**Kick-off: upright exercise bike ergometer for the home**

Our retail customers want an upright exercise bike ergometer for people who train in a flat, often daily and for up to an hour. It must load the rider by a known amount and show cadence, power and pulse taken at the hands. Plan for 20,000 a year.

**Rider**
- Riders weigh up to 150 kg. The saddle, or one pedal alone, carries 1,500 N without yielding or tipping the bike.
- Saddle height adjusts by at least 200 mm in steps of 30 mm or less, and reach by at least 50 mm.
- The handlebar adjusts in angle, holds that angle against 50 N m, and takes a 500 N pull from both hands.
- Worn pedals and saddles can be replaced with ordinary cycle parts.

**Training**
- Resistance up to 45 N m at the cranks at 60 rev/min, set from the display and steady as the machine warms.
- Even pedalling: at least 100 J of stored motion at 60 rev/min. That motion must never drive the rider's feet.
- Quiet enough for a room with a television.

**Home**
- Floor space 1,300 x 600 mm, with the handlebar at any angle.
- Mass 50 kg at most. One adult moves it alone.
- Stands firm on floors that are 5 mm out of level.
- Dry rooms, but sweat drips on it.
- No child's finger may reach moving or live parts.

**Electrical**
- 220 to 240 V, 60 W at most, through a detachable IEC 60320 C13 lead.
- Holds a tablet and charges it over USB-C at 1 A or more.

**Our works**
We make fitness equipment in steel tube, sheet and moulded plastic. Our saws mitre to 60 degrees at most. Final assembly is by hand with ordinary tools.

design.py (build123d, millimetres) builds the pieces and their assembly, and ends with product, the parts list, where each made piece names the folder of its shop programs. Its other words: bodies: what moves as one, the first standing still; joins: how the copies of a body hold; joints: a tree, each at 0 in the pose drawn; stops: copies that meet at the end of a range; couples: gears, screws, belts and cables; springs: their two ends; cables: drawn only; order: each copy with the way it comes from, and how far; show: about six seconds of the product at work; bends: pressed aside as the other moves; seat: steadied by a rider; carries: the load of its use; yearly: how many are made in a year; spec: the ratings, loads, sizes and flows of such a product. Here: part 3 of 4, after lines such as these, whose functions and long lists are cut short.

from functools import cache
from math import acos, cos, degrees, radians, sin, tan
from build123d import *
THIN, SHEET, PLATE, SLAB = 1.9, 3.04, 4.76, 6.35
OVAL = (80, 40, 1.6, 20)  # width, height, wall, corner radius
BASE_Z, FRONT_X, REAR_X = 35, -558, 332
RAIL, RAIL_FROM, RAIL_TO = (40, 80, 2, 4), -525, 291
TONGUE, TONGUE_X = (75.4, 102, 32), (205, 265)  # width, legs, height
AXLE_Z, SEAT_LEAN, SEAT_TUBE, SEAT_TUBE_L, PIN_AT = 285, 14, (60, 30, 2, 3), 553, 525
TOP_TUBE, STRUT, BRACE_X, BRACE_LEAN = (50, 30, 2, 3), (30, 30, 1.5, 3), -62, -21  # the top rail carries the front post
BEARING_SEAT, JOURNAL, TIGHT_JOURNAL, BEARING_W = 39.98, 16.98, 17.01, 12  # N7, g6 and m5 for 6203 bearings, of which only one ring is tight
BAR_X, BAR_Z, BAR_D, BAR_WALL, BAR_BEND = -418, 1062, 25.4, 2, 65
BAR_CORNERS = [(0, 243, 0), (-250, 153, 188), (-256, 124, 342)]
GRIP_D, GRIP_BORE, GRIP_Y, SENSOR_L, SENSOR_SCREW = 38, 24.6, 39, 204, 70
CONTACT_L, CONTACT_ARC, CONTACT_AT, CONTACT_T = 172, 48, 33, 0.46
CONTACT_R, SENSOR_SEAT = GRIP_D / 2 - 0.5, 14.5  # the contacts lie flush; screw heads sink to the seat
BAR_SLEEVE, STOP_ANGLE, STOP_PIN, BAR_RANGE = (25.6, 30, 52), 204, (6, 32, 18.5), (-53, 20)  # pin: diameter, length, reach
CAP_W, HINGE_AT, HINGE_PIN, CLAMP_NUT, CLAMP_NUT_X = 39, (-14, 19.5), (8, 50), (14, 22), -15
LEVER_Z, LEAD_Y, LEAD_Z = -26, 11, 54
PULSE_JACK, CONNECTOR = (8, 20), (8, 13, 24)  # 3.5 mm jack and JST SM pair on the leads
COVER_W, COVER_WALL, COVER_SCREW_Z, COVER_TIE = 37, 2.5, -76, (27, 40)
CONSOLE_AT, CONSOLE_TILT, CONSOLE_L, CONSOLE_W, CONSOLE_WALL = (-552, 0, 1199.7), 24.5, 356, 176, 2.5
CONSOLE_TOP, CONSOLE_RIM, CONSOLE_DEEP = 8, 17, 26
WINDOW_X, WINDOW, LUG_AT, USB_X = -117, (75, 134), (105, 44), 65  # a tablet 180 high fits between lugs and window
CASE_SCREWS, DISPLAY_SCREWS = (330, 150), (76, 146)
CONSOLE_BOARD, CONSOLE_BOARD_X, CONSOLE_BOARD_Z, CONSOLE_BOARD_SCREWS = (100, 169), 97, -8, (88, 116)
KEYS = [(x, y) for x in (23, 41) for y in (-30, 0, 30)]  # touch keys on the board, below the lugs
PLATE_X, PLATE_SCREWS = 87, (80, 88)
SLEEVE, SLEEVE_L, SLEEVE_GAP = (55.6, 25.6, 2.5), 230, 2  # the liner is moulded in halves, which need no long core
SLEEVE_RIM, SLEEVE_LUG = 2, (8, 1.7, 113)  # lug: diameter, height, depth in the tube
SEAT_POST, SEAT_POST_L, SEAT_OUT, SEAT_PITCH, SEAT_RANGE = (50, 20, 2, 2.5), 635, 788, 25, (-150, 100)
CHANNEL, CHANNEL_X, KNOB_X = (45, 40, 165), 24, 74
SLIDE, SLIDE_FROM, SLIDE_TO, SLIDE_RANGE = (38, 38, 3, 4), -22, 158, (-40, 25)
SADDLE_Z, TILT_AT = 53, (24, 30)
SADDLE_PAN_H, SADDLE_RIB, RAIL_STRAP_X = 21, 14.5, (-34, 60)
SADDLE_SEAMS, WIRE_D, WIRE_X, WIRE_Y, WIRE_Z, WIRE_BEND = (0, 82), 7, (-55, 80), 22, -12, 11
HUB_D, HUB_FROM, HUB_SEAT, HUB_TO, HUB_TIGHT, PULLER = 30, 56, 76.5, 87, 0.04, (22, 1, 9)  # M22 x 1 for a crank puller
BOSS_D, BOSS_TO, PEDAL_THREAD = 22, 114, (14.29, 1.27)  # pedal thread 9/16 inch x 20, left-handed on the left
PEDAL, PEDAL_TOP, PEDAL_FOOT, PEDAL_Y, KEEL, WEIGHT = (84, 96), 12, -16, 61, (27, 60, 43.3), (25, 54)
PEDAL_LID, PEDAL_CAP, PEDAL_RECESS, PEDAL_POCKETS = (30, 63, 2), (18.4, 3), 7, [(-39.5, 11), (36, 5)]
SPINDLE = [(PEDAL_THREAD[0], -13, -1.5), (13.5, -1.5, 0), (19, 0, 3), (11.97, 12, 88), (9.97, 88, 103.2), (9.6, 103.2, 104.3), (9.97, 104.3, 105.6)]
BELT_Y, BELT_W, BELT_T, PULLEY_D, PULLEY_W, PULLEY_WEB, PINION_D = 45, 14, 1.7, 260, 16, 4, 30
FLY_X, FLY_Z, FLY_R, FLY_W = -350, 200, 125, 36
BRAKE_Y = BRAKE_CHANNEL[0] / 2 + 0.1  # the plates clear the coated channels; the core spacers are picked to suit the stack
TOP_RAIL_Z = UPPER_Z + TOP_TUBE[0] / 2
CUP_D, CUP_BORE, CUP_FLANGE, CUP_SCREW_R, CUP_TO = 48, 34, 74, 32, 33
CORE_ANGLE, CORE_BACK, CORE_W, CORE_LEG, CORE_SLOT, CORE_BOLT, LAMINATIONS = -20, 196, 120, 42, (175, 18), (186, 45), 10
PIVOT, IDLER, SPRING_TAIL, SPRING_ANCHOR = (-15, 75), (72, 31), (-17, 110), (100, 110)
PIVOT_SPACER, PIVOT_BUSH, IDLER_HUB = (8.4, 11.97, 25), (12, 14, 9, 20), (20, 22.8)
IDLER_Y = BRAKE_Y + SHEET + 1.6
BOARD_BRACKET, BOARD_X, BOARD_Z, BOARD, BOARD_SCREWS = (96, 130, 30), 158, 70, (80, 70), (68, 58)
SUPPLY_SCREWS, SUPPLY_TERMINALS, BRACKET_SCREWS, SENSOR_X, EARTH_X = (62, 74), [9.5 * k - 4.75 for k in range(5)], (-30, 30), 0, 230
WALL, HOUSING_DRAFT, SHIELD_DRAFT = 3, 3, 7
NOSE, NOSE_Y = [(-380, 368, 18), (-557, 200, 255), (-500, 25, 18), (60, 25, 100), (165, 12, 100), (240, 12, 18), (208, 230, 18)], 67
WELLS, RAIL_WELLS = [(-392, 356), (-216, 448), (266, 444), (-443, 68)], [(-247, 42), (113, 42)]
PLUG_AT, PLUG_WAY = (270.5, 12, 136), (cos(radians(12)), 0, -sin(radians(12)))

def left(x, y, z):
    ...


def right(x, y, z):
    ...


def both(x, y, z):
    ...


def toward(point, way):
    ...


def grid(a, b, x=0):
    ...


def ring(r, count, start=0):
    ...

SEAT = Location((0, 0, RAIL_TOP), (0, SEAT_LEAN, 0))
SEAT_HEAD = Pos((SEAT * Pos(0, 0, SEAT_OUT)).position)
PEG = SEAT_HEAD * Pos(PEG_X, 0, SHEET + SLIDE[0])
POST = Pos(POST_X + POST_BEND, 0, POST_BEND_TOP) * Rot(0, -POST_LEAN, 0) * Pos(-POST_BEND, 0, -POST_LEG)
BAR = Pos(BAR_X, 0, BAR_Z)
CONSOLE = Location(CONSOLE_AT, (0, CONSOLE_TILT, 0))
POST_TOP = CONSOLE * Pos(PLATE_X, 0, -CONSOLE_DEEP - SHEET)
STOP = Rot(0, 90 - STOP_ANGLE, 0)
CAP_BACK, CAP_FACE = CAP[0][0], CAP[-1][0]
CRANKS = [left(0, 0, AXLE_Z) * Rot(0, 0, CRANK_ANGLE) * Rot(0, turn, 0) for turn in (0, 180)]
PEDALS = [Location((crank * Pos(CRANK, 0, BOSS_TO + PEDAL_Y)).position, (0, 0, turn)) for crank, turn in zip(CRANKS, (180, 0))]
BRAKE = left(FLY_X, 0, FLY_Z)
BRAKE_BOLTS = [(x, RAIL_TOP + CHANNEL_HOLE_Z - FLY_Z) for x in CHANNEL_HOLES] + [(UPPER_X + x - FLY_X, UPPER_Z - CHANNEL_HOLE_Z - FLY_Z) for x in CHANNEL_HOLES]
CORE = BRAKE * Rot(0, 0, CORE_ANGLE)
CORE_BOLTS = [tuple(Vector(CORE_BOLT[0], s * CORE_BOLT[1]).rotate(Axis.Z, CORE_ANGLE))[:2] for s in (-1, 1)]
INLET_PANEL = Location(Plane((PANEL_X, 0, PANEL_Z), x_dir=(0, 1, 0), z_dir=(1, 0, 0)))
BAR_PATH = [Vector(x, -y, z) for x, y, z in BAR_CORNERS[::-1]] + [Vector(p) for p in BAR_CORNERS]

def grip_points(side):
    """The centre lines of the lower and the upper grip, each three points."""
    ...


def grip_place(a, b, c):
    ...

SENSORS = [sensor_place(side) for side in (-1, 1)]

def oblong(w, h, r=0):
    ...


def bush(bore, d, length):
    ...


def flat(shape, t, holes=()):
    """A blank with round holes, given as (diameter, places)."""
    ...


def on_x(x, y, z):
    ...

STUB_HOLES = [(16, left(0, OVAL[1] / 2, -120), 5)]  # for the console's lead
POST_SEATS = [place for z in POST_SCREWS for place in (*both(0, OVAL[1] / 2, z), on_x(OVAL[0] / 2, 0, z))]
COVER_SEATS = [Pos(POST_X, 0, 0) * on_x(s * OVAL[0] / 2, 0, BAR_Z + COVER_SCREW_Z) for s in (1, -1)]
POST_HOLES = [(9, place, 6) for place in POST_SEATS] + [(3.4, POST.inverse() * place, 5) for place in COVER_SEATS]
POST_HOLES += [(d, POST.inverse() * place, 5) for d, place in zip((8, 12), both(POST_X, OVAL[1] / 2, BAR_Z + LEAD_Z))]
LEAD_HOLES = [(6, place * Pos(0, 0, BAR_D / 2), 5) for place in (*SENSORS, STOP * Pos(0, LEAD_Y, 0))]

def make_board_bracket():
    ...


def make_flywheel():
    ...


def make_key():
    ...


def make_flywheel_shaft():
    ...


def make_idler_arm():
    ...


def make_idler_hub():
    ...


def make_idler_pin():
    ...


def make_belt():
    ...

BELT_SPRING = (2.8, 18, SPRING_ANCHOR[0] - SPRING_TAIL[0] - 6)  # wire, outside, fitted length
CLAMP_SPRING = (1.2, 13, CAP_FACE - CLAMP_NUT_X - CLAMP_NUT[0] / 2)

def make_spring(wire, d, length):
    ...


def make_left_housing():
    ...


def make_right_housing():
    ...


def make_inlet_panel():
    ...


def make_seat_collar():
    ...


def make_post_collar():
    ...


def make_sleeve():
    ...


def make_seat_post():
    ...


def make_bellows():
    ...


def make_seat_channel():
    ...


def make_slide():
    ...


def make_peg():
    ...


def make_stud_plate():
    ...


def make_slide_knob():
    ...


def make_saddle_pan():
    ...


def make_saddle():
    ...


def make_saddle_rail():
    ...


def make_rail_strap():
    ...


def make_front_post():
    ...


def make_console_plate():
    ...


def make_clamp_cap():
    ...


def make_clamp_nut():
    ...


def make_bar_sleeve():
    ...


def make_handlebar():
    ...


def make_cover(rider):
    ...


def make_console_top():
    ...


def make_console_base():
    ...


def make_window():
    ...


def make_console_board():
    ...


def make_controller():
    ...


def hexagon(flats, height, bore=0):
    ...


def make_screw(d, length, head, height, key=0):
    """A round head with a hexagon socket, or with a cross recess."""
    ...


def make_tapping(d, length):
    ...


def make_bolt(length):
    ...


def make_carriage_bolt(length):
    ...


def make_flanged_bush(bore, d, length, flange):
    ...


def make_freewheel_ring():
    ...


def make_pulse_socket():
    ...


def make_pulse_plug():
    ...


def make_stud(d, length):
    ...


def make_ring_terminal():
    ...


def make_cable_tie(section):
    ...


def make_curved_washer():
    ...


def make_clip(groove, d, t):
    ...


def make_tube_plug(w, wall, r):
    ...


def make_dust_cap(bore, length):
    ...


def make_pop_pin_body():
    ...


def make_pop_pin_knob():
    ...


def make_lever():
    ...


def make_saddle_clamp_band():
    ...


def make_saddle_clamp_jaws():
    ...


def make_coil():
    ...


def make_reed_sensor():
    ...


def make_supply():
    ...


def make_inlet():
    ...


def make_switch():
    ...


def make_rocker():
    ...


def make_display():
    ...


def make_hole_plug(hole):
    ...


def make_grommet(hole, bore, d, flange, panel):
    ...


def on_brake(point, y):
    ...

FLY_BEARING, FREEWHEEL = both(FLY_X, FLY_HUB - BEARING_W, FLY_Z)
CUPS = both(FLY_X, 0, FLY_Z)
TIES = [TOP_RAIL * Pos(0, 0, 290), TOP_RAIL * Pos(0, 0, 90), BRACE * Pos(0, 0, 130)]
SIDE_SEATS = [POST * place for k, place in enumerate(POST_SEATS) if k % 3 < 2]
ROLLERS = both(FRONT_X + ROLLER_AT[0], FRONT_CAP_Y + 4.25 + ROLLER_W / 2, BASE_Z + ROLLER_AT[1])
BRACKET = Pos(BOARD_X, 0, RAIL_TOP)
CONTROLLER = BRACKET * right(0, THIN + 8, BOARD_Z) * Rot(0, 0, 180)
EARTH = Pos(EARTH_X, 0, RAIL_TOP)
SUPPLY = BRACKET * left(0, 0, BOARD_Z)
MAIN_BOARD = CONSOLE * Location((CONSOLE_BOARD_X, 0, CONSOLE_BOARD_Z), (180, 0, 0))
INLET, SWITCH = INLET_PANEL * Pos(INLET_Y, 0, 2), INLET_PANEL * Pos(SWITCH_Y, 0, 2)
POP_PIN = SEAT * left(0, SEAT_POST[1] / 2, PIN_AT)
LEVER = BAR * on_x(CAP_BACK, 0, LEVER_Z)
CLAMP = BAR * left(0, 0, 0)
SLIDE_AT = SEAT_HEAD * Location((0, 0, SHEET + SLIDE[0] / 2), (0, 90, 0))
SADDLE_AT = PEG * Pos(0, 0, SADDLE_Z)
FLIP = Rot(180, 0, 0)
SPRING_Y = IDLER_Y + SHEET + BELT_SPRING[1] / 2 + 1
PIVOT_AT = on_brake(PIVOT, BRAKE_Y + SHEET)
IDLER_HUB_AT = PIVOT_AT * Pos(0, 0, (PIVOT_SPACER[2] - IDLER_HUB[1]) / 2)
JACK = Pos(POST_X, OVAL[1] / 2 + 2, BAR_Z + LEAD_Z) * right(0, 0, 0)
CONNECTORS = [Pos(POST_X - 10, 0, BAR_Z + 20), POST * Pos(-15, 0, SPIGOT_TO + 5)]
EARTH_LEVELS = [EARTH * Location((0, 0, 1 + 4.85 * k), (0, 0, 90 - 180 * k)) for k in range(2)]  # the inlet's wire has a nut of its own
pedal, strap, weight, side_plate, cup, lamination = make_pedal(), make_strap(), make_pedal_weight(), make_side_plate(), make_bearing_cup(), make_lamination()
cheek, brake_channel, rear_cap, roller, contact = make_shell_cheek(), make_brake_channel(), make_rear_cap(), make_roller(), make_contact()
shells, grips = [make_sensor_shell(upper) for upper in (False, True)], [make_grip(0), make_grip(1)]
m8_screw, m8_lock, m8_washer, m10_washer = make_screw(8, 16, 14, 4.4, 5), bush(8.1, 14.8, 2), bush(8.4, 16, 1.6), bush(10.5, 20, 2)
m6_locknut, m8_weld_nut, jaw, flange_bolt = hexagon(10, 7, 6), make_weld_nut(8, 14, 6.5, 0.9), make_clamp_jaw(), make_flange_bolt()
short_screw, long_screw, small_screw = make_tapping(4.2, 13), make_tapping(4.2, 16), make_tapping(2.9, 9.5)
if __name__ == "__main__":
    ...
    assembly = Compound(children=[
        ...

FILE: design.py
        *[place * right(0, SPINDLE[5][1] - PEDAL_Y, 0) * make_clip(SPINDLE[5][0], 13.6, 1) for place in PEDALS],  # Pedal clip

        *[place * right(0, PEDAL[1] / 2, 0) * make_dust_cap(*PEDAL_CAP) for place in PEDALS],  # Pedal cap
        *[place * strap for place in PEDALS],  # Strap
        *[BRAKE * Pos(0, 0, z) * side_plate for z in (BRAKE_Y, -BRAKE_Y - SHEET)],  # Side plate
        *[place * cup for place in CUPS],  # Bearing cup
        *[place * Pos(*p, BRAKE_Y) * FLIP * make_screw(5, 8, 9.5, 3.7) for place in CUPS for p in ring(CUP_SCREW_R, 3)],  # Cup screw
        CUPS[1] * make_flywheel(),  # Flywheel
        CUPS[1] * make_flywheel_shaft(),  # Flywheel shaft
        CUPS[1] * make_key(),  # Key
        FREEWHEEL * make_freewheel_ring(),  # Freewheel inner
        FREEWHEEL * bush(24.9, 40, BEARING_W),  # Freewheel outer
        *[CORE * Pos(0, 0, (k - LAMINATIONS / 2) * SHEET) * lamination for k in range(LAMINATIONS)],  # Lamination
        CORE * make_coil(),  # Brake coil
        *[place * bush(6.4, 12, 10) for x, z in CORE_BOLTS for place in both(FLY_X + x, BRAKE_Y - 10, FLY_Z + z)],  # Core spacer
        *[BRAKE * Pos(*p, -BRAKE_Y - SHEET) * FLIP * make_bolt(65) for p in CORE_BOLTS],  # Core bolt
        *[BRAKE * Pos(*p, BRAKE_Y + SHEET) * m6_locknut for p in CORE_BOLTS],  # Core nut
        *[place * flange_bolt for x, z in BRAKE_BOLTS for place in both(FLY_X + x, BRAKE_Y + SHEET, FLY_Z + z)],  # Brake bolt
        BRAKE * Pos(0, 0, -BELT_Y) * make_belt(),  # Belt
        BRAKE * Pos(0, 0, -IDLER_Y - SHEET) * make_idler_arm(),  # Idler arm
        on_brake(IDLER, IDLER_Y) * make_idler_pin(),  # Idler pin
        on_brake(PIVOT, BRAKE_Y) * FLIP * make_screw(8, 40, 14, 4.4, 5),  # Pivot screw
        PIVOT_AT * bush(*PIVOT_SPACER),  # Pivot spacer
        IDLER_HUB_AT * make_idler_hub(),  # Idler hub
        *[IDLER_HUB_AT * place * make_flanged_bush(*PIVOT_BUSH) for place in (FLIP, Pos(0, 0, IDLER_HUB[1]))],  # Pivot bush
        PIVOT_AT * Pos(0, 0, PIVOT_SPACER[2]) * m8_washer,  # Pivot washer
        PIVOT_AT * Pos(0, 0, PIVOT_SPACER[2] + 1.6) * hexagon(13, 9.2, 8),  # Pivot nut
        *[on_brake(p, y + SHEET) * make_stud(6, 35) for p, y in ((SPRING_TAIL, IDLER_Y), (SPRING_ANCHOR, BRAKE_Y))],  # Spring post
        *[on_brake(p, SPRING_Y + BELT_SPRING[1] / 2 + 0.1) * m6_locknut for p in (SPRING_TAIL, SPRING_ANCHOR)],  # Post nut
        on_brake(SPRING_TAIL, SPRING_Y) * Location((3, 0, 0), (0, 90, 0)) * make_spring(*BELT_SPRING),  # Belt spring
        BRACKET * make_board_bracket(),  # Board bracket
        *[BRACKET * Pos(x, 18, THIN) * short_screw for x in BRACKET_SCREWS],  # Bracket screw
        EARTH * make_stud(4, 12),  # Earth stud

        *[place * make_ring_terminal() for place in EARTH_LEVELS],  # Earth terminal
        *[place * Pos(0, 0, 0.75) * bush(4.1, 7.6, 0.9) for place in EARTH_LEVELS],  # Earth washer
        *[place * Pos(0, 0, 1.65) * hexagon(7, 3.2, 4) for place in EARTH_LEVELS],  # Earth nut
        SUPPLY * make_supply(),  # Power supply
        *[SUPPLY * Pos(*p, -THIN - 0.5) * bush(3.2, 7, 0.5) for p in grid(*SUPPLY_SCREWS)],  # Supply washer
        *[SUPPLY * Pos(*p, -THIN - 0.5) * FLIP * make_screw(3, 4, 5.6, 2.4) for p in grid(*SUPPLY_SCREWS)],  # Supply screw
        *[CONTROLLER * Pos(*p, -8 - THIN) * bush(3, 4.2, 8 + THIN) for p in grid(*BOARD_SCREWS)],  # Standoff
        CONTROLLER * make_controller(),  # Controller
        *[CONTROLLER * Pos(*p, 1.6) * make_screw(3, 6, 5.6, 2.4) for p in grid(*BOARD_SCREWS)],  # Controller screw
        Pos(SENSOR_X, 0, TOP_RAIL_Z + TOP_TUBE[0] / 2) * make_reed_sensor(),  # Speed sensor
        Pos(SENSOR_X, 0, TOP_RAIL_Z + TOP_TUBE[0] / 2 + 2) * short_screw,  # Reed screw
        POST * STUB_HOLES[0][1] * make_grommet(16, 12, 21, 2, OVAL[2]),  # Stub grommet

        *[place * make_cable_tie(TOP_TUBE) for place in TIES[:2]],  # Cable tie
        TIES[2] * make_cable_tie(STRUT),  # Brace tie
        INLET_PANEL * make_inlet_panel(),  # Inlet panel
        INLET * make_inlet(),  # Mains inlet
        SWITCH * make_switch(),  # Main switch
        SWITCH * make_rocker(),  # Switch rocker
        left(0, 0, 0) * make_left_housing(),  # Left housing
        left(0, 0, 0) * make_right_housing(),  # Right housing
        *[left(x, WALL, z) * long_screw for x, z in WELLS],  # Housing screw
        *[place * short_screw for x, z in RAIL_WELLS for place in both(x, RAIL[1] / 2 + WALL, z)],  # Rail screw
        toward(PLUG_AT, PLUG_WAY) * Pos(0, 0, 0.15) * make_hole_plug(10),  # Hole plug
        *[place * make_hole_plug(18.5) for place in both(TONGUE_X[0], NOSE_Y, BASE_Z)],  # Access plug
        SEAT * make_seat_collar(),  # Seat collar
        POST * make_post_collar(),  # Post collar
        *[SEAT * Rot(0, 0, turn) * left(0, SLEEVE_GAP / 2, SEAT_TUBE_L) * make_sleeve() for turn in (0, 180)],  # Sleeve
        SEAT * Pos(0, 0, SEAT_OUT) * make_seat_post(),  # Seat post
        SEAT * Pos(0, 0, SEAT_TUBE_L + SLEEVE_RIM) * make_bellows(),  # Bellows
        POP_PIN * make_pop_pin_body(),  # Pop pin body
        POP_PIN * make_pop_pin_knob(),  # Pop pin
        SEAT_HEAD * Pos(CHANNEL_X, 0, 0) * make_seat_channel(),  # Seat channel
        SLIDE_AT * make_slide(),  # Slide
        *[SLIDE_AT * place * make_tube_plug(SLIDE[0], *SLIDE[2:]) for place in (Pos(0, 0, SLIDE_FROM) * FLIP, Pos(0, 0, SLIDE_TO))],  # Slide plug
        PEG * make_peg(),  # Peg
        SEAT_HEAD * Pos(KNOB_X, 0, SHEET + SLIDE[2]) * make_stud_plate(),  # Stud plate
        SEAT_HEAD * Pos(KNOB_X, 0, SHEET + SLIDE[2] + SLAB) * make_carriage_bolt(25),  # Slide bolt
        SEAT_HEAD * Pos(KNOB_X, 0, -2) * m10_washer,  # Slide washer
        SEAT_HEAD * Pos(KNOB_X, 0, -10.4) * hexagon(16, 8.4, 10),  # Knob nut
        SEAT_HEAD * Pos(KNOB_X, 0, -28) * make_slide_knob(),  # Slide knob
        PEG * Pos(0, 0, TILT_AT[1]) * make_saddle_clamp_band(),  # Saddle clamp band
        PEG * left(TILT_AT[0], 0, TILT_AT[1]) * make_saddle_clamp_jaws(),  # Saddle clamp jaws
        *[SADDLE_AT * Pos(0, s * WIRE_Y, 0) * make_saddle_rail() for s in (-1, 1)],  # Saddle rail
        *[SADDLE_AT * Pos(x, 0, WIRE_Z - WIRE_D / 2 - SHEET) * make_rail_strap() for x in RAIL_STRAP_X],  # Rail strap
        *[SADDLE_AT * Pos(x, 0, WIRE_Z - WIRE_D / 2 - SHEET) * FLIP * long_screw for x in RAIL_STRAP_X],  # Strap screw
        SADDLE_AT * make_saddle_pan(),  # Saddle pan
        SADDLE_AT * make_saddle(),  # Saddle
        POST * make_front_post(),  # Front post
        *[place * m8_washer for place in SIDE_SEATS],  # Post washer
        *[POST * place * make_curved_washer() for place in POST_SEATS[2::3]],  # Curved washer
        *[POST * place * Pos(0, 0, 1.6) * m8_lock for place in POST_SEATS],  # Post lock washer
        *[POST * place * Pos(0, 0, 3.6) * m8_screw for place in POST_SEATS],  # Post screw
        POST_TOP * make_console_plate(),  # Console plate
        *[CLAMP * Pos(0, 0, z) * jaw for z in (OVAL[1] / 2, -OVAL[1] / 2 - PLATE)],  # Clamp jaw
        CLAMP * Pos(CLAMP_NUT_X, LEVER_Z) * make_clamp_nut(),  # Clamp nut
        BAR * on_x(CAP_FACE, 0, LEVER_Z) * FLIP * make_spring(*CLAMP_SPRING),  # Clamp spring
        CLAMP * make_clamp_cap(),  # Clamp cap
        CLAMP * Pos(*HINGE_AT, -HINGE_PIN[1] / 2) * bush(5, *HINGE_PIN),  # Hinge pin
        LEVER * m8_washer,  # Lever washer
        BAR * Location((CAP_BACK + 1.6, 0, LEVER_Z), (0, 90, 25)) * make_lever(),  # Clamp lever
        BAR * make_handlebar(),  # Handlebar
        CLAMP * make_bar_sleeve(),  # Bar sleeve
        BAR * STOP * Pos(0, 0, STOP_PIN[2] - STOP_PIN[1]) * bush(3.6, *STOP_PIN[:2]),  # Stop pin
        *[BAR * grip_place(*grip_points(s)[0]) * grips[0] for s in (-1, 1)],  # Lower grip
        *[BAR * grip_place(*grip_points(s)[1]) * grips[1] for s in (-1, 1)],  # Upper grip
        *[BAR * toward(a, a - b) * make_tube_plug(BAR_D, BAR_WALL, BAR_D) for a, b in (BAR_PATH[:2], BAR_PATH[:-3:-1])],  # Bar plug
        *[BAR * hole[1] * make_grommet(6, 4, 9, 1.5, BAR_WALL + 0.5) for hole in LEAD_HOLES],  # Bar grommet
        POST * POST_HOLES[-1][1] * make_grommet(12, PULSE_JACK[0] - 0.2, 16, 2, OVAL[2]),  # Post grommet
        JACK * make_pulse_socket(),  # Pulse socket
        JACK * make_pulse_plug(),  # Pulse plug
        *[place * flat(oblong(*CONNECTOR[:2], 1), CONNECTOR[2]) for place in CONNECTORS],  # Lead connector
        *[BAR * place * shells[1] for place in SENSORS],  # Upper sensor shell
        *[BAR * place * FLIP * shells[0] for place in SENSORS],  # Lower sensor shell
        *[BAR * place * Rot(s * CONTACT_AT, 0, 0) * contact for place in SENSORS for s in (-1, 1)],  # Pulse contact
        *[BAR * place * FLIP * Pos(s * SENSOR_SCREW, 0, SENSOR_SEAT) * make_tapping(2.9, 32) for place in SENSORS for s in (-1, 1)],  # Sensor screw
        BAR * make_cover(True),  # Rider cover
        BAR * make_cover(False),  # Far cover
        *[place * Pos(0, 0, COVER_WALL) * short_screw for place in COVER_SEATS],  # Cover screw
        *[BAR * on_x(-32, s * COVER_TIE[0], COVER_TIE[1]) * small_screw for s in (-1, 1)],  # Tie screw
        CONSOLE * make_console_top(),  # Console top
        CONSOLE * make_console_base(),  # Console base
        CONSOLE * Pos(WINDOW_X, 0, -1) * make_window(),  # Window
        CONSOLE * Pos(WINDOW_X, 0, -10.6) * make_display(),  # Display
        *[CONSOLE * Pos(*p, -10.6) * FLIP * make_tapping(2.9, 8) for p in grid(*DISPLAY_SCREWS, WINDOW_X)],  # Display screw
        MAIN_BOARD * make_console_board(),  # Console board
        *[MAIN_BOARD * Pos(*p, 1.6) * make_tapping(2.9, 8) for p in grid(*CONSOLE_BOARD_SCREWS)],  # Board screw
        *[MAIN_BOARD * Pos(*p, 0) * FLIP * flat(oblong(10, 10), -CONSOLE_BOARD_Z - CONSOLE_WALL) for p in KEYS],  # Key pad
        *[CONSOLE * Pos(*p, -CONSOLE_RIM) * FLIP * small_screw for p in grid(*CASE_SCREWS)],  # Case screw
        *[POST_TOP * Pos(*p, 0) * FLIP * short_screw for p in grid(*PLATE_SCREWS)],  # Console screw
    ])


def copies(name, *numbers):
    return [f"{name}-{k}" for k in numbers]


def every(name, count):
    return copies(name, *range(1, count + 1))


def ones(*names):
    return [f"{name}-1" for name in names]


def spot(place, x=0, y=0, z=0):
    return list((place * Pos(x, y, z)).position)


def way(place, x=0, y=0, z=1):
    return list(Vector(spot(place, x, y, z)) - place.position)


def put(names, source=None, travel=60, **more):
    step = {"put": [names] if isinstance(names, str) else names, **more}
    return {**step, "from": source, "travel": travel} if source else step


def group(name, steps, source, travel, **more):
    return [{"group": name, "steps": steps}, put("@" + name, source, travel, **more)]


def sides(name, count, travel=60):
    """Copies that come in turn from the left and from the right."""
    return [put(every(name, count)[k::2], source, travel) for k, source in enumerate((LEFT, RIGHT))]


def weld_nuts(names, out):
    """Nuts of the left and the right wall in turn, which come along the inside and drop into their holes."""
    return [put(names[k::2], path=[[0, y, 0], out]) for k, y in enumerate((2, -2))]


def bearing(k):
    return [f"Inner ring-{k}", f"Outer ring-{k}"]


def made(material, finish, *names, **more):
    return {name: {"folder": name.lower().replace(" ", "_"), "material": material, "finish": finish, **more} for name in names}


def bought(what, *names, **more):
    return {name: {"bought": what, **more} for name in names}


def thread(male, d, pitch, start, end):
    return {"male": male, "d": d, "pitch": pitch, "from": [0, 0, start], "to": [0, 0, end]}


def hinge(name, on, place, **more):
    return {"name": name, "type": "hinge", "on": on, "moves": name, "at": spot(place), "axis": [0, -1, 0], **more}


LEFT, RIGHT, FRONT, REAR, ABOVE, BELOW = [0, -1, 0], [0, 1, 0], [-1, 0, 0], [1, 0, 0], [0, 0, 1], [0, 0, -1]
S235, DC01, PAINT, ZINC, BLACK, GREY = "mild steel S235", "steel DC01", "light grey paint", "zinc steel", "black plastic", "#d8d8d8 plastic"

pieces = {
    **made(S235, PAINT, "Base rail", "Seat tube", "Top rail", "Brace", "Post stub", "Spigot", "Nut bar", "Front bracket", "Bearing shell", "Shell cheek", "Brake channel", "Pin boss"),
    **made(S235, PAINT, "Front tube", "Bolt bush", "Rear tube", "Front post", "Console plate", "Handlebar", "Bar sleeve", "Peg"),
    **made("structural steel S355", PAINT, "Tongue", "Clamp jaw", "Clamp nut", "Slide"),
    **made("aluminium 6061-T6", "aluminium", "Clamp cap"),
    **made(S235, "chrome", "Seat post", "Seat channel"),
    **made(S235, ZINC, "Cross arm", "Side plate", "Idler arm", "Board bracket", "Stud plate", "Rail strap", "Pedal weight"),
    **made("structural steel S355", ZINC, "Crank arm"),
    **made("structural steel S355", ZINC, "Crank hub", threads=[thread(False, *PULLER[:2], HUB_TO - HUB_FROM - PULLER[2], HUB_TO - HUB_FROM)]),
    # The left boss and spindle are cut left-handed
    **made("structural steel S355", ZINC, "Left boss", "Right boss", threads=[thread(False, *PEDAL_THREAD, -16, 0)]),
    **made("alloy steel 42CrMo4", "blackened steel", "Left spindle", "Right spindle", threads=[thread(True, *PEDAL_THREAD, *SPINDLE[0][1:])]),
    **made("alloy steel 42CrMo4", "blackened steel", "Axle", "Saddle rail"),
    **made(S235, "blackened steel", "Axle flange"),
    **made("steel C45", "blackened steel", "Flywheel shaft"),
    **made("free-cutting steel 11SMnPb30", ZINC, "Bearing cup"),
    **made(S235, ZINC, "Idler pin", "Idler hub"),
    **made(DC01, "blackened steel", "Lamination"),
    **made("cast iron", "black paint", "Flywheel"),
    **made("spring steel", "steel", "Belt spring", "Clamp spring"),
    **made("stainless steel 304", "stainless steel", "Pulse contact"),
    **made("ABS V0", GREY, "Left housing", "Right housing"),
    **made("ABS V0", BLACK, "Inlet panel"),
    **made("ABS", GREY, "Disc", "Rider cover", "Far cover", "Console top", "Console base"),
    **made("ABS", BLACK, "Upper sensor shell", "Lower sensor shell"),
    **made("PP-GF30", BLACK, "Left cap", "Right cap"),
    **made("PP", BLACK, "Rear cap", "Roller", "Pedal", "Pedal lid", "Slide knob"),
    **made("PA6-GF30", BLACK, "Pulley", "Saddle pan"),
    **made("HDPE", BLACK, "Sleeve"),
    **made("PVC", BLACK, "Bellows", flexible=True),
    **made("TPE", "black rubber", "Strap", "Centre cap"),
    **made("rubber EPDM", "black rubber", "Seat collar", "Post collar"),
    **made("foam", "#303030 plastic", "Saddle", "Lower grip", "Upper grip"),
    **made("PC", "clear", "Window"),
    **made("FR4", "green", "Console board", "Controller"),
    **bought("BEARING 6203", "Inner ring", "Outer ring"),
    **bought("deep groove ball bearing 6303, sealed, 17 x 47 x 14", "Right inner ring", "Right outer ring", material="bearing steel", finish="steel"),
    **bought("one-way bearing CSK17P, 17 x 40 x 12, 40 N m, keyed bore", "Freewheel inner", "Freewheel outer", material="bearing steel", finish="steel"),
    **bought("ISO7380 M8x16", "Rear screw", "Post screw"),
    **bought("ISO7380 M8x40", "Pivot screw"),
    **bought("ISO7380 M6x20", "Pulley screw"),
    **bought("ISO7045 M5x8", "Cup screw"),  # set in thread-locking compound
    **bought("ISO7045 M3x4", "Supply screw"),
    **bought("ISO7045 M3x6", "Controller screw"),
    **bought("serrated hex flange bolt M6 x 12, class 10.9, DIN 6921", "Brake bolt", material="steel, class 10.9", finish=ZINC, threads=[thread(True, 6, 1, -12, -2)]),
    **bought("weld stud M6 x 35, ISO 13918 PT", "Spring post", material=S235, finish="steel", threads=[thread(True, 6, 1, 2, 35)]),
    **bought("ISO4017 M6x65", "Core bolt"),
    **bought("TAPPING 4.2x13", "Cap screw", "Bracket screw", "Reed screw", "Rail screw", "Cover screw", "Console screw", "Disc screw"),
    **bought("TAPPING 4.2x16", "Roller screw", "Strap screw", "Housing screw"),
    **bought("TAPPING 4.2x22", "Arm screw"),
    **bought("TAPPING 2.9x8", "Display screw", "Board screw"),
    **bought("TAPPING 2.9x9.5", "Tie screw", "Case screw"),
    **bought("TAPPING 2.9x32", "Sensor screw"),
    **bought("large washer ISO7093 M6, 18 x 1.6", "Pulley washer", material="steel", finish=ZINC),
    **bought("DIN137 M3", "Supply washer"),
    **bought("ISO7089 M8", "Rear washer", "Post washer", "Pivot washer", "Lever washer"),
    **bought("ISO7089 M10", "Front washer", "Slide washer"),
    **bought("spring lock washer M4, DIN 127 B", "Earth washer", material="spring steel", finish=ZINC),
    **bought("spring lock washer M8, DIN 127 B", "Rear lock washer", "Post lock washer", material="spring steel", finish=ZINC),
    **bought("spring lock washer M10, DIN 127 B", "Front lock washer", material="spring steel", finish=ZINC),
    **bought("ring terminal for an M4 stud, crimped on 0.75 mm2", "Earth terminal", material="copper, tinned", finish="tin", grams=0.6),
    **bought("ISO4032 M4", "Earth nut"),
    **bought("weld stud M4 x 12, ISO 13918 PT", "Earth stud", material=S235, finish="steel", threads=[thread(True, 4, 0.7, 2, 12)]),
    **bought("DIN1587 M10", "Cap nut"),
    **bought("serrated crank nut M10 x 1.25, flange 19, class 10", "Axle nut", material="steel, class 10", finish=ZINC, threads=[thread(False, 10, 1.25, 0, 9)]),
    **bought("ISO4032 M10", "Knob nut"),
    **bought("ISO7040 M6", "Core nut", "Pulley nut", "Post nut"),
    **bought("ISO7040 M8", "Pivot nut"),
    **bought("STANDOFF M3x10", "Standoff"),
    **bought("MAGNET 15x5", "Magnet"),
    **bought("shaft circlip DIN 471 10 x 1, groove 9.6 x 1.1", "Pedal clip", material="spring steel", finish="blackened steel", flexible=True),
    **bought("flanged plain bush 12 x 14 x 15, flange 20, plastic", "Inner bush", material="acetal (POM)", finish=BLACK),
    **bought("flanged plain bush 10 x 12 x 10, flange 18, plastic", "Outer bush", material="acetal (POM)", finish=BLACK),
    **bought("dust cap for a bore of 18 to 18.6, 3 deep, ribbed", "Pedal cap", material="LDPE", finish=BLACK),
    **bought("external circlip C17, groove 16.2 x 1.1", "Circlip", material="spring steel", finish="blackened steel", flexible=True),
    **bought("wave washer for a 17 mm shaft, 24 outside, 30 N", "Wave washer", material="spring steel", finish="steel", grams=0.4),
    **bought("spring pin 6 x 32, ISO 8752", "Stop pin", material="spring steel", finish="blackened steel"),
    **bought("spring pin 8 x 50, ISO 8752", "Hinge pin", material="spring steel", finish="blackened steel"),

    **bought("large washer M4, DIN 9021", "Roller washer", material="steel", finish=ZINC),
    **bought("curved washer 8 x 19", "Curved washer", material="steel", finish=ZINC),
    **bought("spacer sleeve 12 x 6.4 x 10", "Core spacer", material="aluminium", finish="aluminium"),
    **bought("flanged plain bush 12 x 14 x 9, flange 20, plastic", "Pivot bush", material="acetal (POM)", finish="white plastic"),
    **bought("steel spacer sleeve 12 h9 x 8.4 x 25", "Pivot spacer", material="steel", finish="steel"),
    **bought("parallel key DIN 6885-3 5 x 3 x 16", "Key", material="steel", finish="steel"),
    **bought("weld nut DIN 929 M8", "Foot nut", "Tongue nut", "Spigot nut", material=S235, finish="steel", threads=[thread(False, 8, 1.25, 0, 6.5)]),
    **bought("weld nut DIN 929 M6", "Channel nut", material=S235, finish="steel", threads=[thread(False, 6, 1, 0, 5)]),
    **bought("carriage bolt M10 x 57", "Carriage bolt", material="steel", finish=ZINC, threads=[thread(True, 10, 1.5, -57, -31)]),
    **bought("carriage bolt M10 x 25, DIN 603", "Slide bolt", material=S235, finish="steel", threads=[thread(True, 10, 1.5, -25, -7)]),
    **bought("levelling foot M8 x 24, base 54, 150 kg", "Levelling foot", material="steel stud, rubber base", finish=BLACK, grams=45, threads=[thread(True, 8, 1.25, 11, 34)]),
    **bought("clamping lever M8 x 40, ball-ended, lever 70 mm", "Clamp lever", material="steel", finish=BLACK, grams=75, threads=[thread(True, 8, 1.25, -40, -2)]),
    **bought("pull-and-screw pop pin M16x1.5, sprung pin 10, knob 56", "Pop pin body", material="steel", finish=ZINC, threads=[thread(True, 16, 1.5, 0, 22)]),
    **bought("pull-and-screw pop pin M16x1.5, sprung pin 10, knob 56", "Pop pin", material="steel pin, PA6 knob", finish=BLACK, grams=60),
    **bought("serrated saddle clamp 22.2 mm for 7 mm rails", "Saddle clamp band", "Saddle clamp jaws", material="steel", finish=ZINC, grams=70),
    **bought("tube end plug 38 x 38, ribbed", "Slide plug", material="LDPE", finish=BLACK),
    **bought("tube end plug dia. 25.4, ribbed", "Bar plug", material="LDPE", finish=BLACK),
    **bought("rubber grommet for a 6 mm hole, 6 x 4, 2.5 mm panel", "Bar grommet", material="rubber", finish="black rubber", flexible=True),
    **bought("rubber grommet for a 12 mm hole, 12 x 8, 1.5 mm panel", "Post grommet", material="rubber", finish="black rubber", flexible=True),
    **bought("rubber grommet for a 16 mm hole, 16 x 12, 1.5 mm panel", "Stub grommet", material="rubber", finish="black rubber", flexible=True),
    **bought("moulded 3.5 mm 4-pole jack socket on the console's lead", "Pulse socket", material="PVC", finish=BLACK, grams=3),
    **bought("moulded 3.5 mm 4-pole angled jack plug on the handlebar's lead", "Pulse plug", material="PVC", finish=BLACK, grams=3),
    **bought("wire-to-wire connector pair JST SM, 4-way, 3 A", "Lead connector", material="PA6", finish=BLACK, grams=2),
    **bought("cable tie 3.6 x 250, nylon, 180 N", "Cable tie", "Brace tie", material="PA6", finish="white plastic", flexible=True),
    **bought("conductive foam pad 10 x 10 x 8, self-adhesive", "Key pad", material="foam", finish="grey plastic"),  # squeezed by 31%, it carries a touch to the board
    **bought("hole plug 10 mm, domed head 13, panel 0.8 to 3.2", "Hole plug", material="PA6", finish=BLACK),
    **bought("hole plug for a hole of 18.4 to 19, domed head 21.5, panel 0.8 to 3.2", "Access plug", material="PA6", finish=BLACK),
    **bought("endless ribbed belt 6 PJ 1232, corded", "Belt", material="rubber", finish="black rubber"),

    **bought("magnet coil 24 V 40 W, 1100 turns, class F, on a bobbin, with a 130 C thermal cut-out", "Brake coil", material="copper", finish="copper", grams=650),
    **bought("reed switch sensor 24 V, flanged", "Speed sensor", material="ABS", finish=BLACK, grams=5),
    **bought("power supply 230 V to 24 V 50 W, metal case 99 x 82 x 30", "Power supply", material="aluminium", finish="aluminium", grams=230,
             threads=[{"male": False, "d": 3, "pitch": 0.5, "from": [*p, 0], "to": [*p, 2]} for p in grid(*SUPPLY_SCREWS)]),
    **bought("IEC appliance inlet C14, 10 A, with fuse, snap-in, 2 mm panel", "Mains inlet", material="PA6", finish=BLACK, grams=18),  # fuse T 2 A
    **bought("mains rocker switch 250 V 16 A, 2-pole, snap-in 28.5 x 22", "Main switch", "Switch rocker", material="PA6", finish=BLACK, grams=7),
    **bought("backlit LCD module 154 x 84, 5 V 0.5 W", "Display", material="glass", finish="blue, lit", grams=110),
}

WELDS = [("Base rail-1", name) for name in ones("Seat tube", "Brace", "Front bracket", "Brake channel", "Earth stud")]
WELDS += [("Seat tube-1", name) for name in ones("Top rail", "Pin boss") + every("Shell cheek", 2)]
WELDS += [("Post stub-1", name) for name in ("Top rail-1", "Spigot-1", "Brake channel-2")] + [("Top rail-1", "Brake channel-2")]
WELDS += [(f"Brake channel-{k // 4 + 1}", f"Channel nut-{k + 1}") for k in range(8)] + [("Idler arm-1", "Spring post-1"), ("Side plate-2", "Spring post-2")]
WELDS += [(holder, name) for holder, names in (("Spigot-1", ["Nut bar-1", *every("Spigot nut", 4)]), ("Tongue-1", every("Tongue nut", 4)), ("Front tube-1", every("Bolt bush", 2)),
                                               ("Front post-1", every("Clamp jaw", 2)), ("Clamp nut-1", every("Clamp jaw", 2))) for name in names]
WELDS += [("Bearing shell-1", name) for name in every("Shell cheek", 2)] + [("Rear tube-1", name) for name in ["Tongue-1", *every("Foot nut", 2)]]
WELDS += [ones(*pair) for pair in (("Top rail", "Brace"), ("Axle", "Axle flange"), ("Seat post", "Seat channel"), ("Slide", "Peg"), ("Idler arm", "Idler pin"), ("Idler arm", "Idler hub"),
                                   ("Stud plate", "Slide bolt"), ("Front post", "Console plate"), ("Handlebar", "Bar sleeve"))]
WELDS += [(f"Crank arm-{k}", name) for k, boss in ((1, "Left boss-1"), (2, "Right boss-1")) for name in (f"Crank hub-{k}", f"Cross arm-{k}", boss)]
WELDS += zip(every("Pedal", 2), every("Pedal lid", 2))
PRESSED = [("Bearing shell-1", "Outer ring-1"), ("Bearing shell-1", "Right outer ring-1"), ("Bearing cup-1", "Outer ring-3"), ("Bearing cup-2", "Outer ring-4")]
PRESSED += [(holder, name) for holder, names in (("Idler pin-1", copies("Inner ring", 5, 6)), ("Idler hub-1", every("Pivot bush", 2)), ("Flywheel-1", ["Outer ring-2", "Freewheel outer-1"])) for name in names]
PRESSED += [(f"Pedal-{k}", f"{name}-{k}") for name in ("Inner bush", "Outer bush", "Pedal cap") for k in (1, 2)] + [ones("Post grommet", "Pulse socket"), ones("Pulse socket", "Pulse plug")]
PRESSED += [("Axle-1", hub) for hub in every("Crank hub", 2)] + [ones("Hinge pin", "Clamp cap")]
PRESSED += [(name, holder) for holder, names in (("Board bracket-1", every("Standoff", 4)), ("Slide-1", every("Slide plug", 2)), ("Handlebar-1", ["Stop pin-1", *every("Bar plug", 2)])) for name in names]
PRESSED += [(grip, "Handlebar-1") for grip in every("Lower grip", 2) + every("Upper grip", 2)] + [ones("Seat collar", "Seat tube"), ones("Post collar", "Post stub")]
GLUED = [("Pulley-1", "Magnet-1"), ("Console top-1", "Window-1")] + [(f"Upper sensor shell-{k // 2 + 1}", f"Pulse contact-{k + 1}") for k in range(4)]
GLUED += [("Flywheel shaft-1", ring) for ring in copies("Inner ring", 3, 4)]  # retaining compound, which cures once the brake is bolted in
GLUED += [("Console board-1", key) for key in every("Key pad", len(KEYS))]
SNAPPED = [ones(*pair) for pair in (("Right housing", "Hole plug"), ("Inlet panel", "Mains inlet"), ("Inlet panel", "Main switch"), ("Front post", "Post grommet"), ("Post stub", "Stub grommet"))]
SNAPPED += [(f"{a}-{k}", f"{b}-{k}") for a, b in (("Pedal", "Strap"), ("Disc", "Centre cap")) for k in (1, 2)] + [("Handlebar-1", name) for name in every("Bar grommet", 3)]
SNAPPED += [("Left housing-1", "Access plug-1"), ("Right housing-1", "Access plug-2")]
joins = [[*pair, how] for how, pairs in (("weld", WELDS), ("press", PRESSED), ("glue", GLUED), ("snap", SNAPPED)) for pair in pairs]
joins += [["Slide knob-1", "Knob nut-1", "overmould"], ["Saddle-1", "Saddle pan-1", "overmould"], ["Peg-1", "Saddle clamp band-1", "clamp"]]
joins += [["Saddle clamp jaws-1", rail, "clamp"] for rail in every("Saddle rail", 2)]
joins += [[tie, "Top rail-1", "tie"] for tie in every("Cable tie", 2)] + [["Brace tie-1", "Brace-1", "tie"]]

bodies = {
    "frame": [],
    "crank": ones("Inner ring", "Right inner ring", "Axle", "Axle flange", "Pulley", "Magnet", "Wave washer", "Circlip", "Left boss", "Right boss", "Left spindle", "Right spindle")
    + [c for name in ("Crank arm", "Cross arm", "Crank hub", "Disc", "Axle nut", "Centre cap", "Pedal clip", "Arm screw") for c in every(name, 2)]
    + [c for name in ("Pulley washer", "Pulley screw", "Pulley nut") for c in every(name, 4)] + every("Disc screw", 6),
    **{f"{side} pedal": [f"{name}-{k}" for name in ("Pedal", "Pedal weight", "Pedal lid", "Inner bush", "Outer bush", "Pedal cap", "Strap")] for k, side in ((1, "left"), (2, "right"))},
    "pinion": ones("Flywheel shaft", "Key", "Freewheel inner") + copies("Inner ring", 2, 3, 4) + copies("Wave washer", 2, 3) + ["Circlip-2"],
    "flywheel": ones("Flywheel", "Freewheel outer") + ["Outer ring-2"],
    "tensioner": ones("Idler arm", "Idler hub", "Idler pin", "Spring post", "Post nut") + every("Pivot bush", 2) + copies("Inner ring", 5, 6) + ["Circlip-3"],
    "idler": copies("Outer ring", 5, 6),
    "pop pin": ["Pop pin-1"],
    "seat height": ones("Seat post", "Seat channel", "Stud plate", "Slide bolt", "Slide washer"),
    "slide knob": ones("Slide knob", "Knob nut"),
    "seat reach": ones("Slide", "Peg", "Saddle clamp band") + every("Slide plug", 2),
    "seat tilt": ones("Saddle clamp jaws", "Saddle pan", "Saddle") + every("Saddle rail", 2) + every("Rail strap", 2) + every("Strap screw", 2),
    "clamp lever": ["Clamp lever-1"],
    "handlebar": ones("Handlebar", "Bar sleeve", "Stop pin") + [c for name in ("Lower grip", "Upper grip", "Bar plug", "Upper sensor shell", "Lower sensor shell") for c in every(name, 2)]
    + every("Pulse contact", 4) + every("Sensor screw", 4) + every("Bar grommet", 3),
    "switch": ["Switch rocker-1"],
    "left roller": ["Roller-1"],
    "right roller": ["Roller-2"],
}

joints = [
    hinge("crank", "frame", CRANKS[0]),
    hinge("left pedal", "crank", PEDALS[0], holds_by="hand"),  # the foot holds a pedal, and its weight rights it
    hinge("right pedal", "crank", PEDALS[1], holds_by="hand"),
    hinge("pinion", "frame", BRAKE),
    hinge("flywheel", "pinion", BRAKE, holds_by=ones("Freewheel inner", "Freewheel outer")),  # the freewheel drives it forward, and lets it run on when the rider stops
    hinge("tensioner", "frame", on_brake(PIVOT, IDLER_Y), range=[-10, 10]),  # its working swing; it floats between belt and spring, with no stop
    hinge("idler", "tensioner", on_brake(IDLER, BELT_Y)),
    hinge("pop pin", "frame", POP_PIN, type="slide", range=[0, 9]),  # only its pull; the knob also screws home on the post
    hinge("seat height", "frame", SEAT * Pos(0, 0, PIN_AT), type="slide", axis=way(SEAT), range=[SEAT_POST_L - SEAT_OUT, SEAT_POST_L + SEAT_TUBE_L - SEAT_OUT], after={"pop pin": 9}, comes_out=True, holds_by=ones("Pop pin", "Seat post")),
    hinge("slide knob", "seat height", SEAT_HEAD * Pos(KNOB_X, 0, 0), type="screw", axis=BELOW, pitch=1.5, range=[0, 2880], comes_out=True),
    hinge("seat reach", "seat height", SLIDE_AT, type="slide", axis=REAR, range=SLIDE_RANGE, after={"slide knob": 360}, holds_by=ones("Stud plate", "Slide")),
    hinge("seat tilt", "seat reach", PEG * Pos(TILT_AT[0], 0, TILT_AT[1]), range=[-12, 12], holds_by=ones("Saddle clamp jaws", "Saddle clamp band")),
    hinge("clamp lever", "frame", LEVER, type="screw", axis=REAR, pitch=1.25, range=[0, 3060], comes_out=True),
    hinge("handlebar", "frame", BAR, range=BAR_RANGE, after={"clamp lever": 360}, holds_by=ones("Clamp cap", "Bar sleeve")),
    hinge("switch", "frame", SWITCH, range=[0, 16]),
    hinge("left roller", "frame", ROLLERS[0]),
    hinge("right roller", "frame", ROLLERS[1]),
]

SEAT_UP, POST_UP, FACE, BACK = way(SEAT), way(POST), way(CONSOLE), way(CONSOLE, z=-1)
frame_steps = [
    put("Base rail-1"), put("Earth stud-1", ABOVE), put("Front bracket-1", FRONT),
    *group("lower channel", [put("Brake channel-1"), *weld_nuts(copies("Channel nut", 1, 2, 3, 4), [0, 0, 60])], ABOVE, 60),
    *group("seat tube", [put("Seat tube-1"), put("Pin boss-1", LEFT), *sides("Shell cheek", 2), put("Bearing shell-1", RIGHT, 80)], ABOVE, 60),
    put("Brace-1", ABOVE), put("Top rail-1", ABOVE),
    *group("stub", [put("Post stub-1"), *group("spigot", [put("Spigot-1"), *weld_nuts(every("Spigot nut", 4), way(POST, z=120)), put("Nut bar-1", POST_UP, 120)], POST_UP, 80),
                    *group("upper channel", [put("Brake channel-2"), *weld_nuts(copies("Channel nut", 5, 6, 7, 8), [0, 0, -60])], BELOW, 60)], FRONT, 200),
]
axle_steps = [
    put(bearing(1), LEFT), put(ones("Right inner ring", "Right outer ring"), RIGHT),
    *group("axle", [put("Axle-1"), put("Axle flange-1", RIGHT), put("Pulley-1", RIGHT), put("Magnet-1", LEFT), put(every("Pulley washer", 4), RIGHT),
                    put(every("Pulley screw", 4), RIGHT), put(every("Pulley nut", 4), LEFT)], RIGHT, 200),
    put("Wave washer-1", LEFT, 80), put("Circlip-1", LEFT, 80),
]
brake_steps = [
    *group("brake", [
        put("Side plate-2"), put("Spring post-2", RIGHT), put("Bearing cup-2", RIGHT), put(copies("Cup screw", 4, 5, 6), LEFT), put(bearing(4), LEFT),
        put("Pivot screw-1", LEFT), put("Pivot spacer-1", RIGHT),
        *group("idler", [put("Idler arm-1"), put("Idler hub-1", RIGHT), put("Idler pin-1", RIGHT), put("Spring post-1", RIGHT), *sides("Pivot bush", 2),
                         put(bearing(5), RIGHT), put(bearing(6), RIGHT), put("Circlip-3", RIGHT)], RIGHT, 60),
        put("Pivot washer-1", RIGHT), put("Pivot nut-1", RIGHT), put("Flywheel shaft-1", RIGHT, 100), put("Wave washer-3", LEFT, 80), put("Key-1", REAR, 200),
        *group("wheel", [put("Flywheel-1"), put(bearing(2), LEFT), put(ones("Freewheel inner", "Freewheel outer"), RIGHT)], LEFT, 80), put("Wave washer-2", LEFT),
        put(every("Core bolt", 2), RIGHT, 80), put(copies("Core spacer", 2, 4), LEFT),
        *group("magnet", [put("Lamination-1"), *[put(c, LEFT) for c in every("Lamination", LAMINATIONS)[1:]], put("Brake coil-1", way(CORE, -1, 0, 0))], LEFT, 80),
        put(copies("Core spacer", 1, 3), LEFT),
        *group("left plate", [put("Side plate-1"), put("Bearing cup-1", LEFT), put(every("Cup screw", 3), RIGHT), put(bearing(3), RIGHT)], LEFT, 60),
        put("Circlip-2", LEFT), put(every("Core nut", 2), LEFT),
    ], FRONT, 450),
    *sides("Brake bolt", 8), put("Belt-1", in_place="wound"), put("Belt spring-1", RIGHT), put(every("Post nut", 2), RIGHT),
]
electric_steps = [
    *group("bracket", [put("Board bracket-1"), put(every("Standoff", 4), LEFT), put("Power supply-1", LEFT), put(every("Supply washer", 4), RIGHT), put(every("Supply screw", 4), RIGHT)], LEFT, 100),
    put(every("Bracket screw", 2), ABOVE, 30), put("Controller-1", [1, 0.2, 0], 200), put(every("Controller screw", 4), RIGHT, 10),
    put("Speed sensor-1", LEFT, 80), put("Reed screw-1", ABOVE), put("Stub grommet-1", LEFT), put([*every("Cable tie", 2), "Brace tie-1"], in_place="tied"),
    *[put(f"Earth {name}-{k}", ABOVE) for k in (1, 2) for name in ("terminal", "washer", "nut")],
]
housing_steps = [
    put("Seat collar-1", along="Seat tube-1"), put("Post collar-1", POST_UP, 200),
    put("Left housing-1", LEFT, 200), put(copies("Rail screw", 1, 3), LEFT),
    *group("inlet", [put("Inlet panel-1"), put("Mains inlet-1", REAR), put(ones("Main switch", "Switch rocker"), REAR)], RIGHT, 120),
    put("Right housing-1", RIGHT, 200), put(copies("Rail screw", 2, 4), RIGHT), put(every("Housing screw", 4), LEFT, 100), put("Hole plug-1", PLUG_WAY),
]


def crank_steps(k, side, out, back):
    return [
        *group(f"{side} crank", [put(f"Crank arm-{k}"), put(f"Crank hub-{k}", out), put(f"Cross arm-{k}", out), put(f"{side} boss-1", out), put(f"Disc-{k}", out),
                                 put(copies("Arm screw", k) + copies("Disc screw", 3 * k - 2, 3 * k - 1, 3 * k), back)], out, 80),
        put(f"Axle nut-{k}", out), put(f"Centre cap-{k}", out),
        *group(f"{side} pedal", [put(f"Pedal-{k}"), put(f"Pedal weight-{k}", ABOVE), put(f"Pedal lid-{k}", ABOVE), put(f"Inner bush-{k}", back), put(f"Outer bush-{k}", out),
                                 put(f"{side} spindle-1", back, 130), put(f"Pedal clip-{k}", out), put(f"Pedal cap-{k}", out), put(f"Strap-{k}", ABOVE, 80)], out, 60),
    ]


stabiliser_steps = [
    *group("front", [put("Front tube-1"), put(every("Bolt bush", 2), ABOVE), put("Left cap-1", LEFT, 80), put("Right cap-1", RIGHT, 80), put(every("Cap screw", 2), BELOW),
                     *sides("Roller", 2), *sides("Roller washer", 2), *sides("Roller screw", 2)], FRONT, 100),
    put(every("Carriage bolt", 2), BELOW, 80), put(every("Front washer", 2), ABOVE), put(every("Front lock washer", 2), ABOVE), put(every("Cap nut", 2), ABOVE),
    *group("rear", [put("Rear tube-1"), *group("tongue", [put("Tongue-1"), *weld_nuts(every("Tongue nut", 4), [0, 0, 60])], FRONT, 60),
                    *[put(f"Foot nut-{k}", path=[[0, 0, 2], [0, y, 0]]) for k, y in ((1, -60), (2, 60))], *sides("Rear cap", 2, 100), put(every("Levelling foot", 2), BELOW)], REAR, 150),
    *sides("Rear washer", 4), *sides("Rear lock washer", 4), *sides("Rear screw", 4), *sides("Access plug", 2),
]
seat_steps = [
    *[put(f"Sleeve-{k}", path=[[0, y, 0], way(SEAT, z=250)]) for k, y in ((1, 1.9), (2, -1.9))], put(ones("Pop pin body", "Pop pin"), LEFT),
    *group("seat post", [put("Seat post-1"), put("Seat channel-1", ABOVE), put("Bellows-1", way(SEAT, z=-1), 480)], SEAT_UP, 420, aside={"Pop pin-1": [0, -9, 0]}),
    *group("slide", [put("Slide-1"), put("Peg-1", ABOVE),
                     {"group": "stud", "steps": [put("Stud plate-1"), put("Slide bolt-1", ABOVE)]}, put("@stud", path=[[0, 0, 20], [150, 0, 0]]),
                     put("Slide plug-1", FRONT), put("Slide plug-2", REAR)], ABOVE, 80),
    put("Slide washer-1", BELOW, 30), *group("knob", [put("Knob nut-1"), put("Slide knob-1", BELOW, 30)], BELOW, 30),
    put(ones("Saddle clamp band", "Saddle clamp jaws"), ABOVE),
    *group("saddle", [put("Saddle pan-1"), put("Saddle-1", ABOVE), *[put(every(name, 2), BELOW) for name in ("Saddle rail", "Rail strap", "Strap screw")]], ABOVE, 60),
]
front_steps = [
    put("Lead connector-2", POST_UP),
    *group("post", [put("Front post-1"), put("Console plate-1", FACE), *sides("Clamp jaw", 2), put("Clamp nut-1", REAR)], POST_UP, 120),
    put("Post grommet-1", RIGHT), put("Lead connector-1", ABOVE, 100), put("Pulse socket-1", path=[[0, -12, 0], [0, 0, 60]]),
    *sides("Post washer", 4), put(every("Curved washer", 2), way(POST, 1, 0, 0)),
    *[put(every(name, 6)[k::3], way(POST * POST_SEATS[k])) for name in ("Post lock washer", "Post screw") for k in range(3)],
    *group("console", [put("Console top-1"), put("Window-1", FACE), put("Display-1", BACK),
                       *group("board", [put("Console board-1"), put(every("Key pad", len(KEYS)), FACE)], BACK, 60),
                       put(every("Display screw", 4) + every("Board screw", 4), BACK), put("Console base-1", BACK), put(every("Case screw", 4), BACK)], FACE, 60),
    put(every("Console screw", 4), BACK, 30),
    *group("bar", [put("Handlebar-1"), put("Bar sleeve-1", along="Handlebar-1"),
                   put("Stop pin-1", way(STOP)), *[put(c, along="Handlebar-1") for c in every("Lower grip", 2) + every("Upper grip", 2)],
                   *[put(f"Bar grommet-{k + 1}", way(hole[1])) for k, hole in enumerate(LEAD_HOLES)],
                   *[step for k, place in enumerate(SENSORS) for step in (
                       put(f"Bar plug-{k + 1}", list(BAR_PATH[-k] - BAR_PATH[1 - 3 * k])), put(f"Upper sensor shell-{k + 1}", way(place)), put(f"Lower sensor shell-{k + 1}", way(place, z=-1)),
                       put(copies("Pulse contact", 2 * k + 1, 2 * k + 2), way(place)), put(copies("Sensor screw", 2 * k + 1, 2 * k + 2), way(place, z=-1)))]], REAR, 60),
    put("Clamp spring-1", REAR), put("Clamp cap-1", path=[[12, 0, 4.5], [60, 0, 0]]), put("Hinge pin-1", LEFT), put("Pulse plug-1", RIGHT),
    put("Rider cover-1", REAR, 100), put("Far cover-1", FRONT, 150), put("Cover screw-1", REAR), put(["Cover screw-2", *every("Tie screw", 2)], FRONT, 110),
    put("Lever washer-1", REAR), put("Clamp lever-1", REAR),
]


def cable(d, colour, *points, on_bar=0):
    """A smooth lead through the points, of which the first on_bar turn with the handlebar."""
    points = [Vector(p) for p in points]
    ways = [(b - a).normalized() for a, b in zip(points[:1] + points, points[1:] + points[-1:])]
    return {"d": d, "finish": f"{colour} plastic", "through": [["handlebar" if k < on_bar else "frame", list(p), list(w)] for k, (p, w) in enumerate(zip(points, ways))]}


def plug(board, first, pin_number):
    """The end of a lead in its plug on a board."""
    return [spot(board, first[0] + pin_number * first[2], first[1], z) for z in (10, 1.6)]


def terminal(k):
    """The supply's terminals, from the front: plus, minus, earth, neutral, live."""
    return [spot(SUPPLY, SUPPLY_TERMINALS[k], y, 19) for y in (56, 41)]


def pulse_lead(side, k):
    sensor, corner = BAR * SENSORS[side > 0], BAR * Pos(0, side * BAR_CORNERS[0][1], 0)
    contact = sensor * Rot((2 * k - 1) * CONTACT_AT, 0, 0)
    in_bar = [spot(contact, z=CONTACT_R), spot(sensor, z=12), spot(sensor, -15), spot(sensor, -SENSOR_L / 2), spot(corner, -25, -side * 33, 19),
              spot(corner, y=-side * 90), spot(BAR, y=side * 50), spot(BAR * STOP, 6.5, LEAD_Y + side * 11), spot(BAR * STOP, 0, LEAD_Y, 6), spot(BAR * STOP, 0, LEAD_Y, 16)]
    slack = [spot(BAR, *p) for p in ((-25, 16, -14), (-28, 17, 5), (-26, 16, 34), (-34, 24, LEAD_Z))]
    return cable(1, "black", *in_bar, *slack, spot(JACK, 16, 0, 3), on_bar=len(in_bar))


cables = [cable(2.2, "green", spot(INLET, 0, 7, -32), spot(INLET, 0, 7, -45), spot(EARTH, 0, 30, 30), *[spot(EARTH_LEVELS[0], x, 0, 1.65) for x in (26, 17)]),
          cable(2.2, "green", *[spot(EARTH_LEVELS[1], x, 0, 1.65) for x in (17, 26)], spot(EARTH, 0, -36, 35), spot(SUPPLY, 50, 50, 42), spot(SUPPLY, 14, 66, 30), *terminal(2))]
for k, (side, colour) in enumerate(((1, "brown"), (-1, "blue"))):
    cables += [cable(2.2, colour, spot(INLET, side * 7, 3, -32), spot(INLET, side * 7 - 8, 3, -46), spot(SWITCH, side * 5.5 + 8, 0, -42), spot(SWITCH, side * 5.5, 0, -26)),
               cable(2.2, colour, spot(SWITCH, side * 5.5, -10, -26), spot(SWITCH, side * 5.5, -10, -45), *terminal(4 - k))]
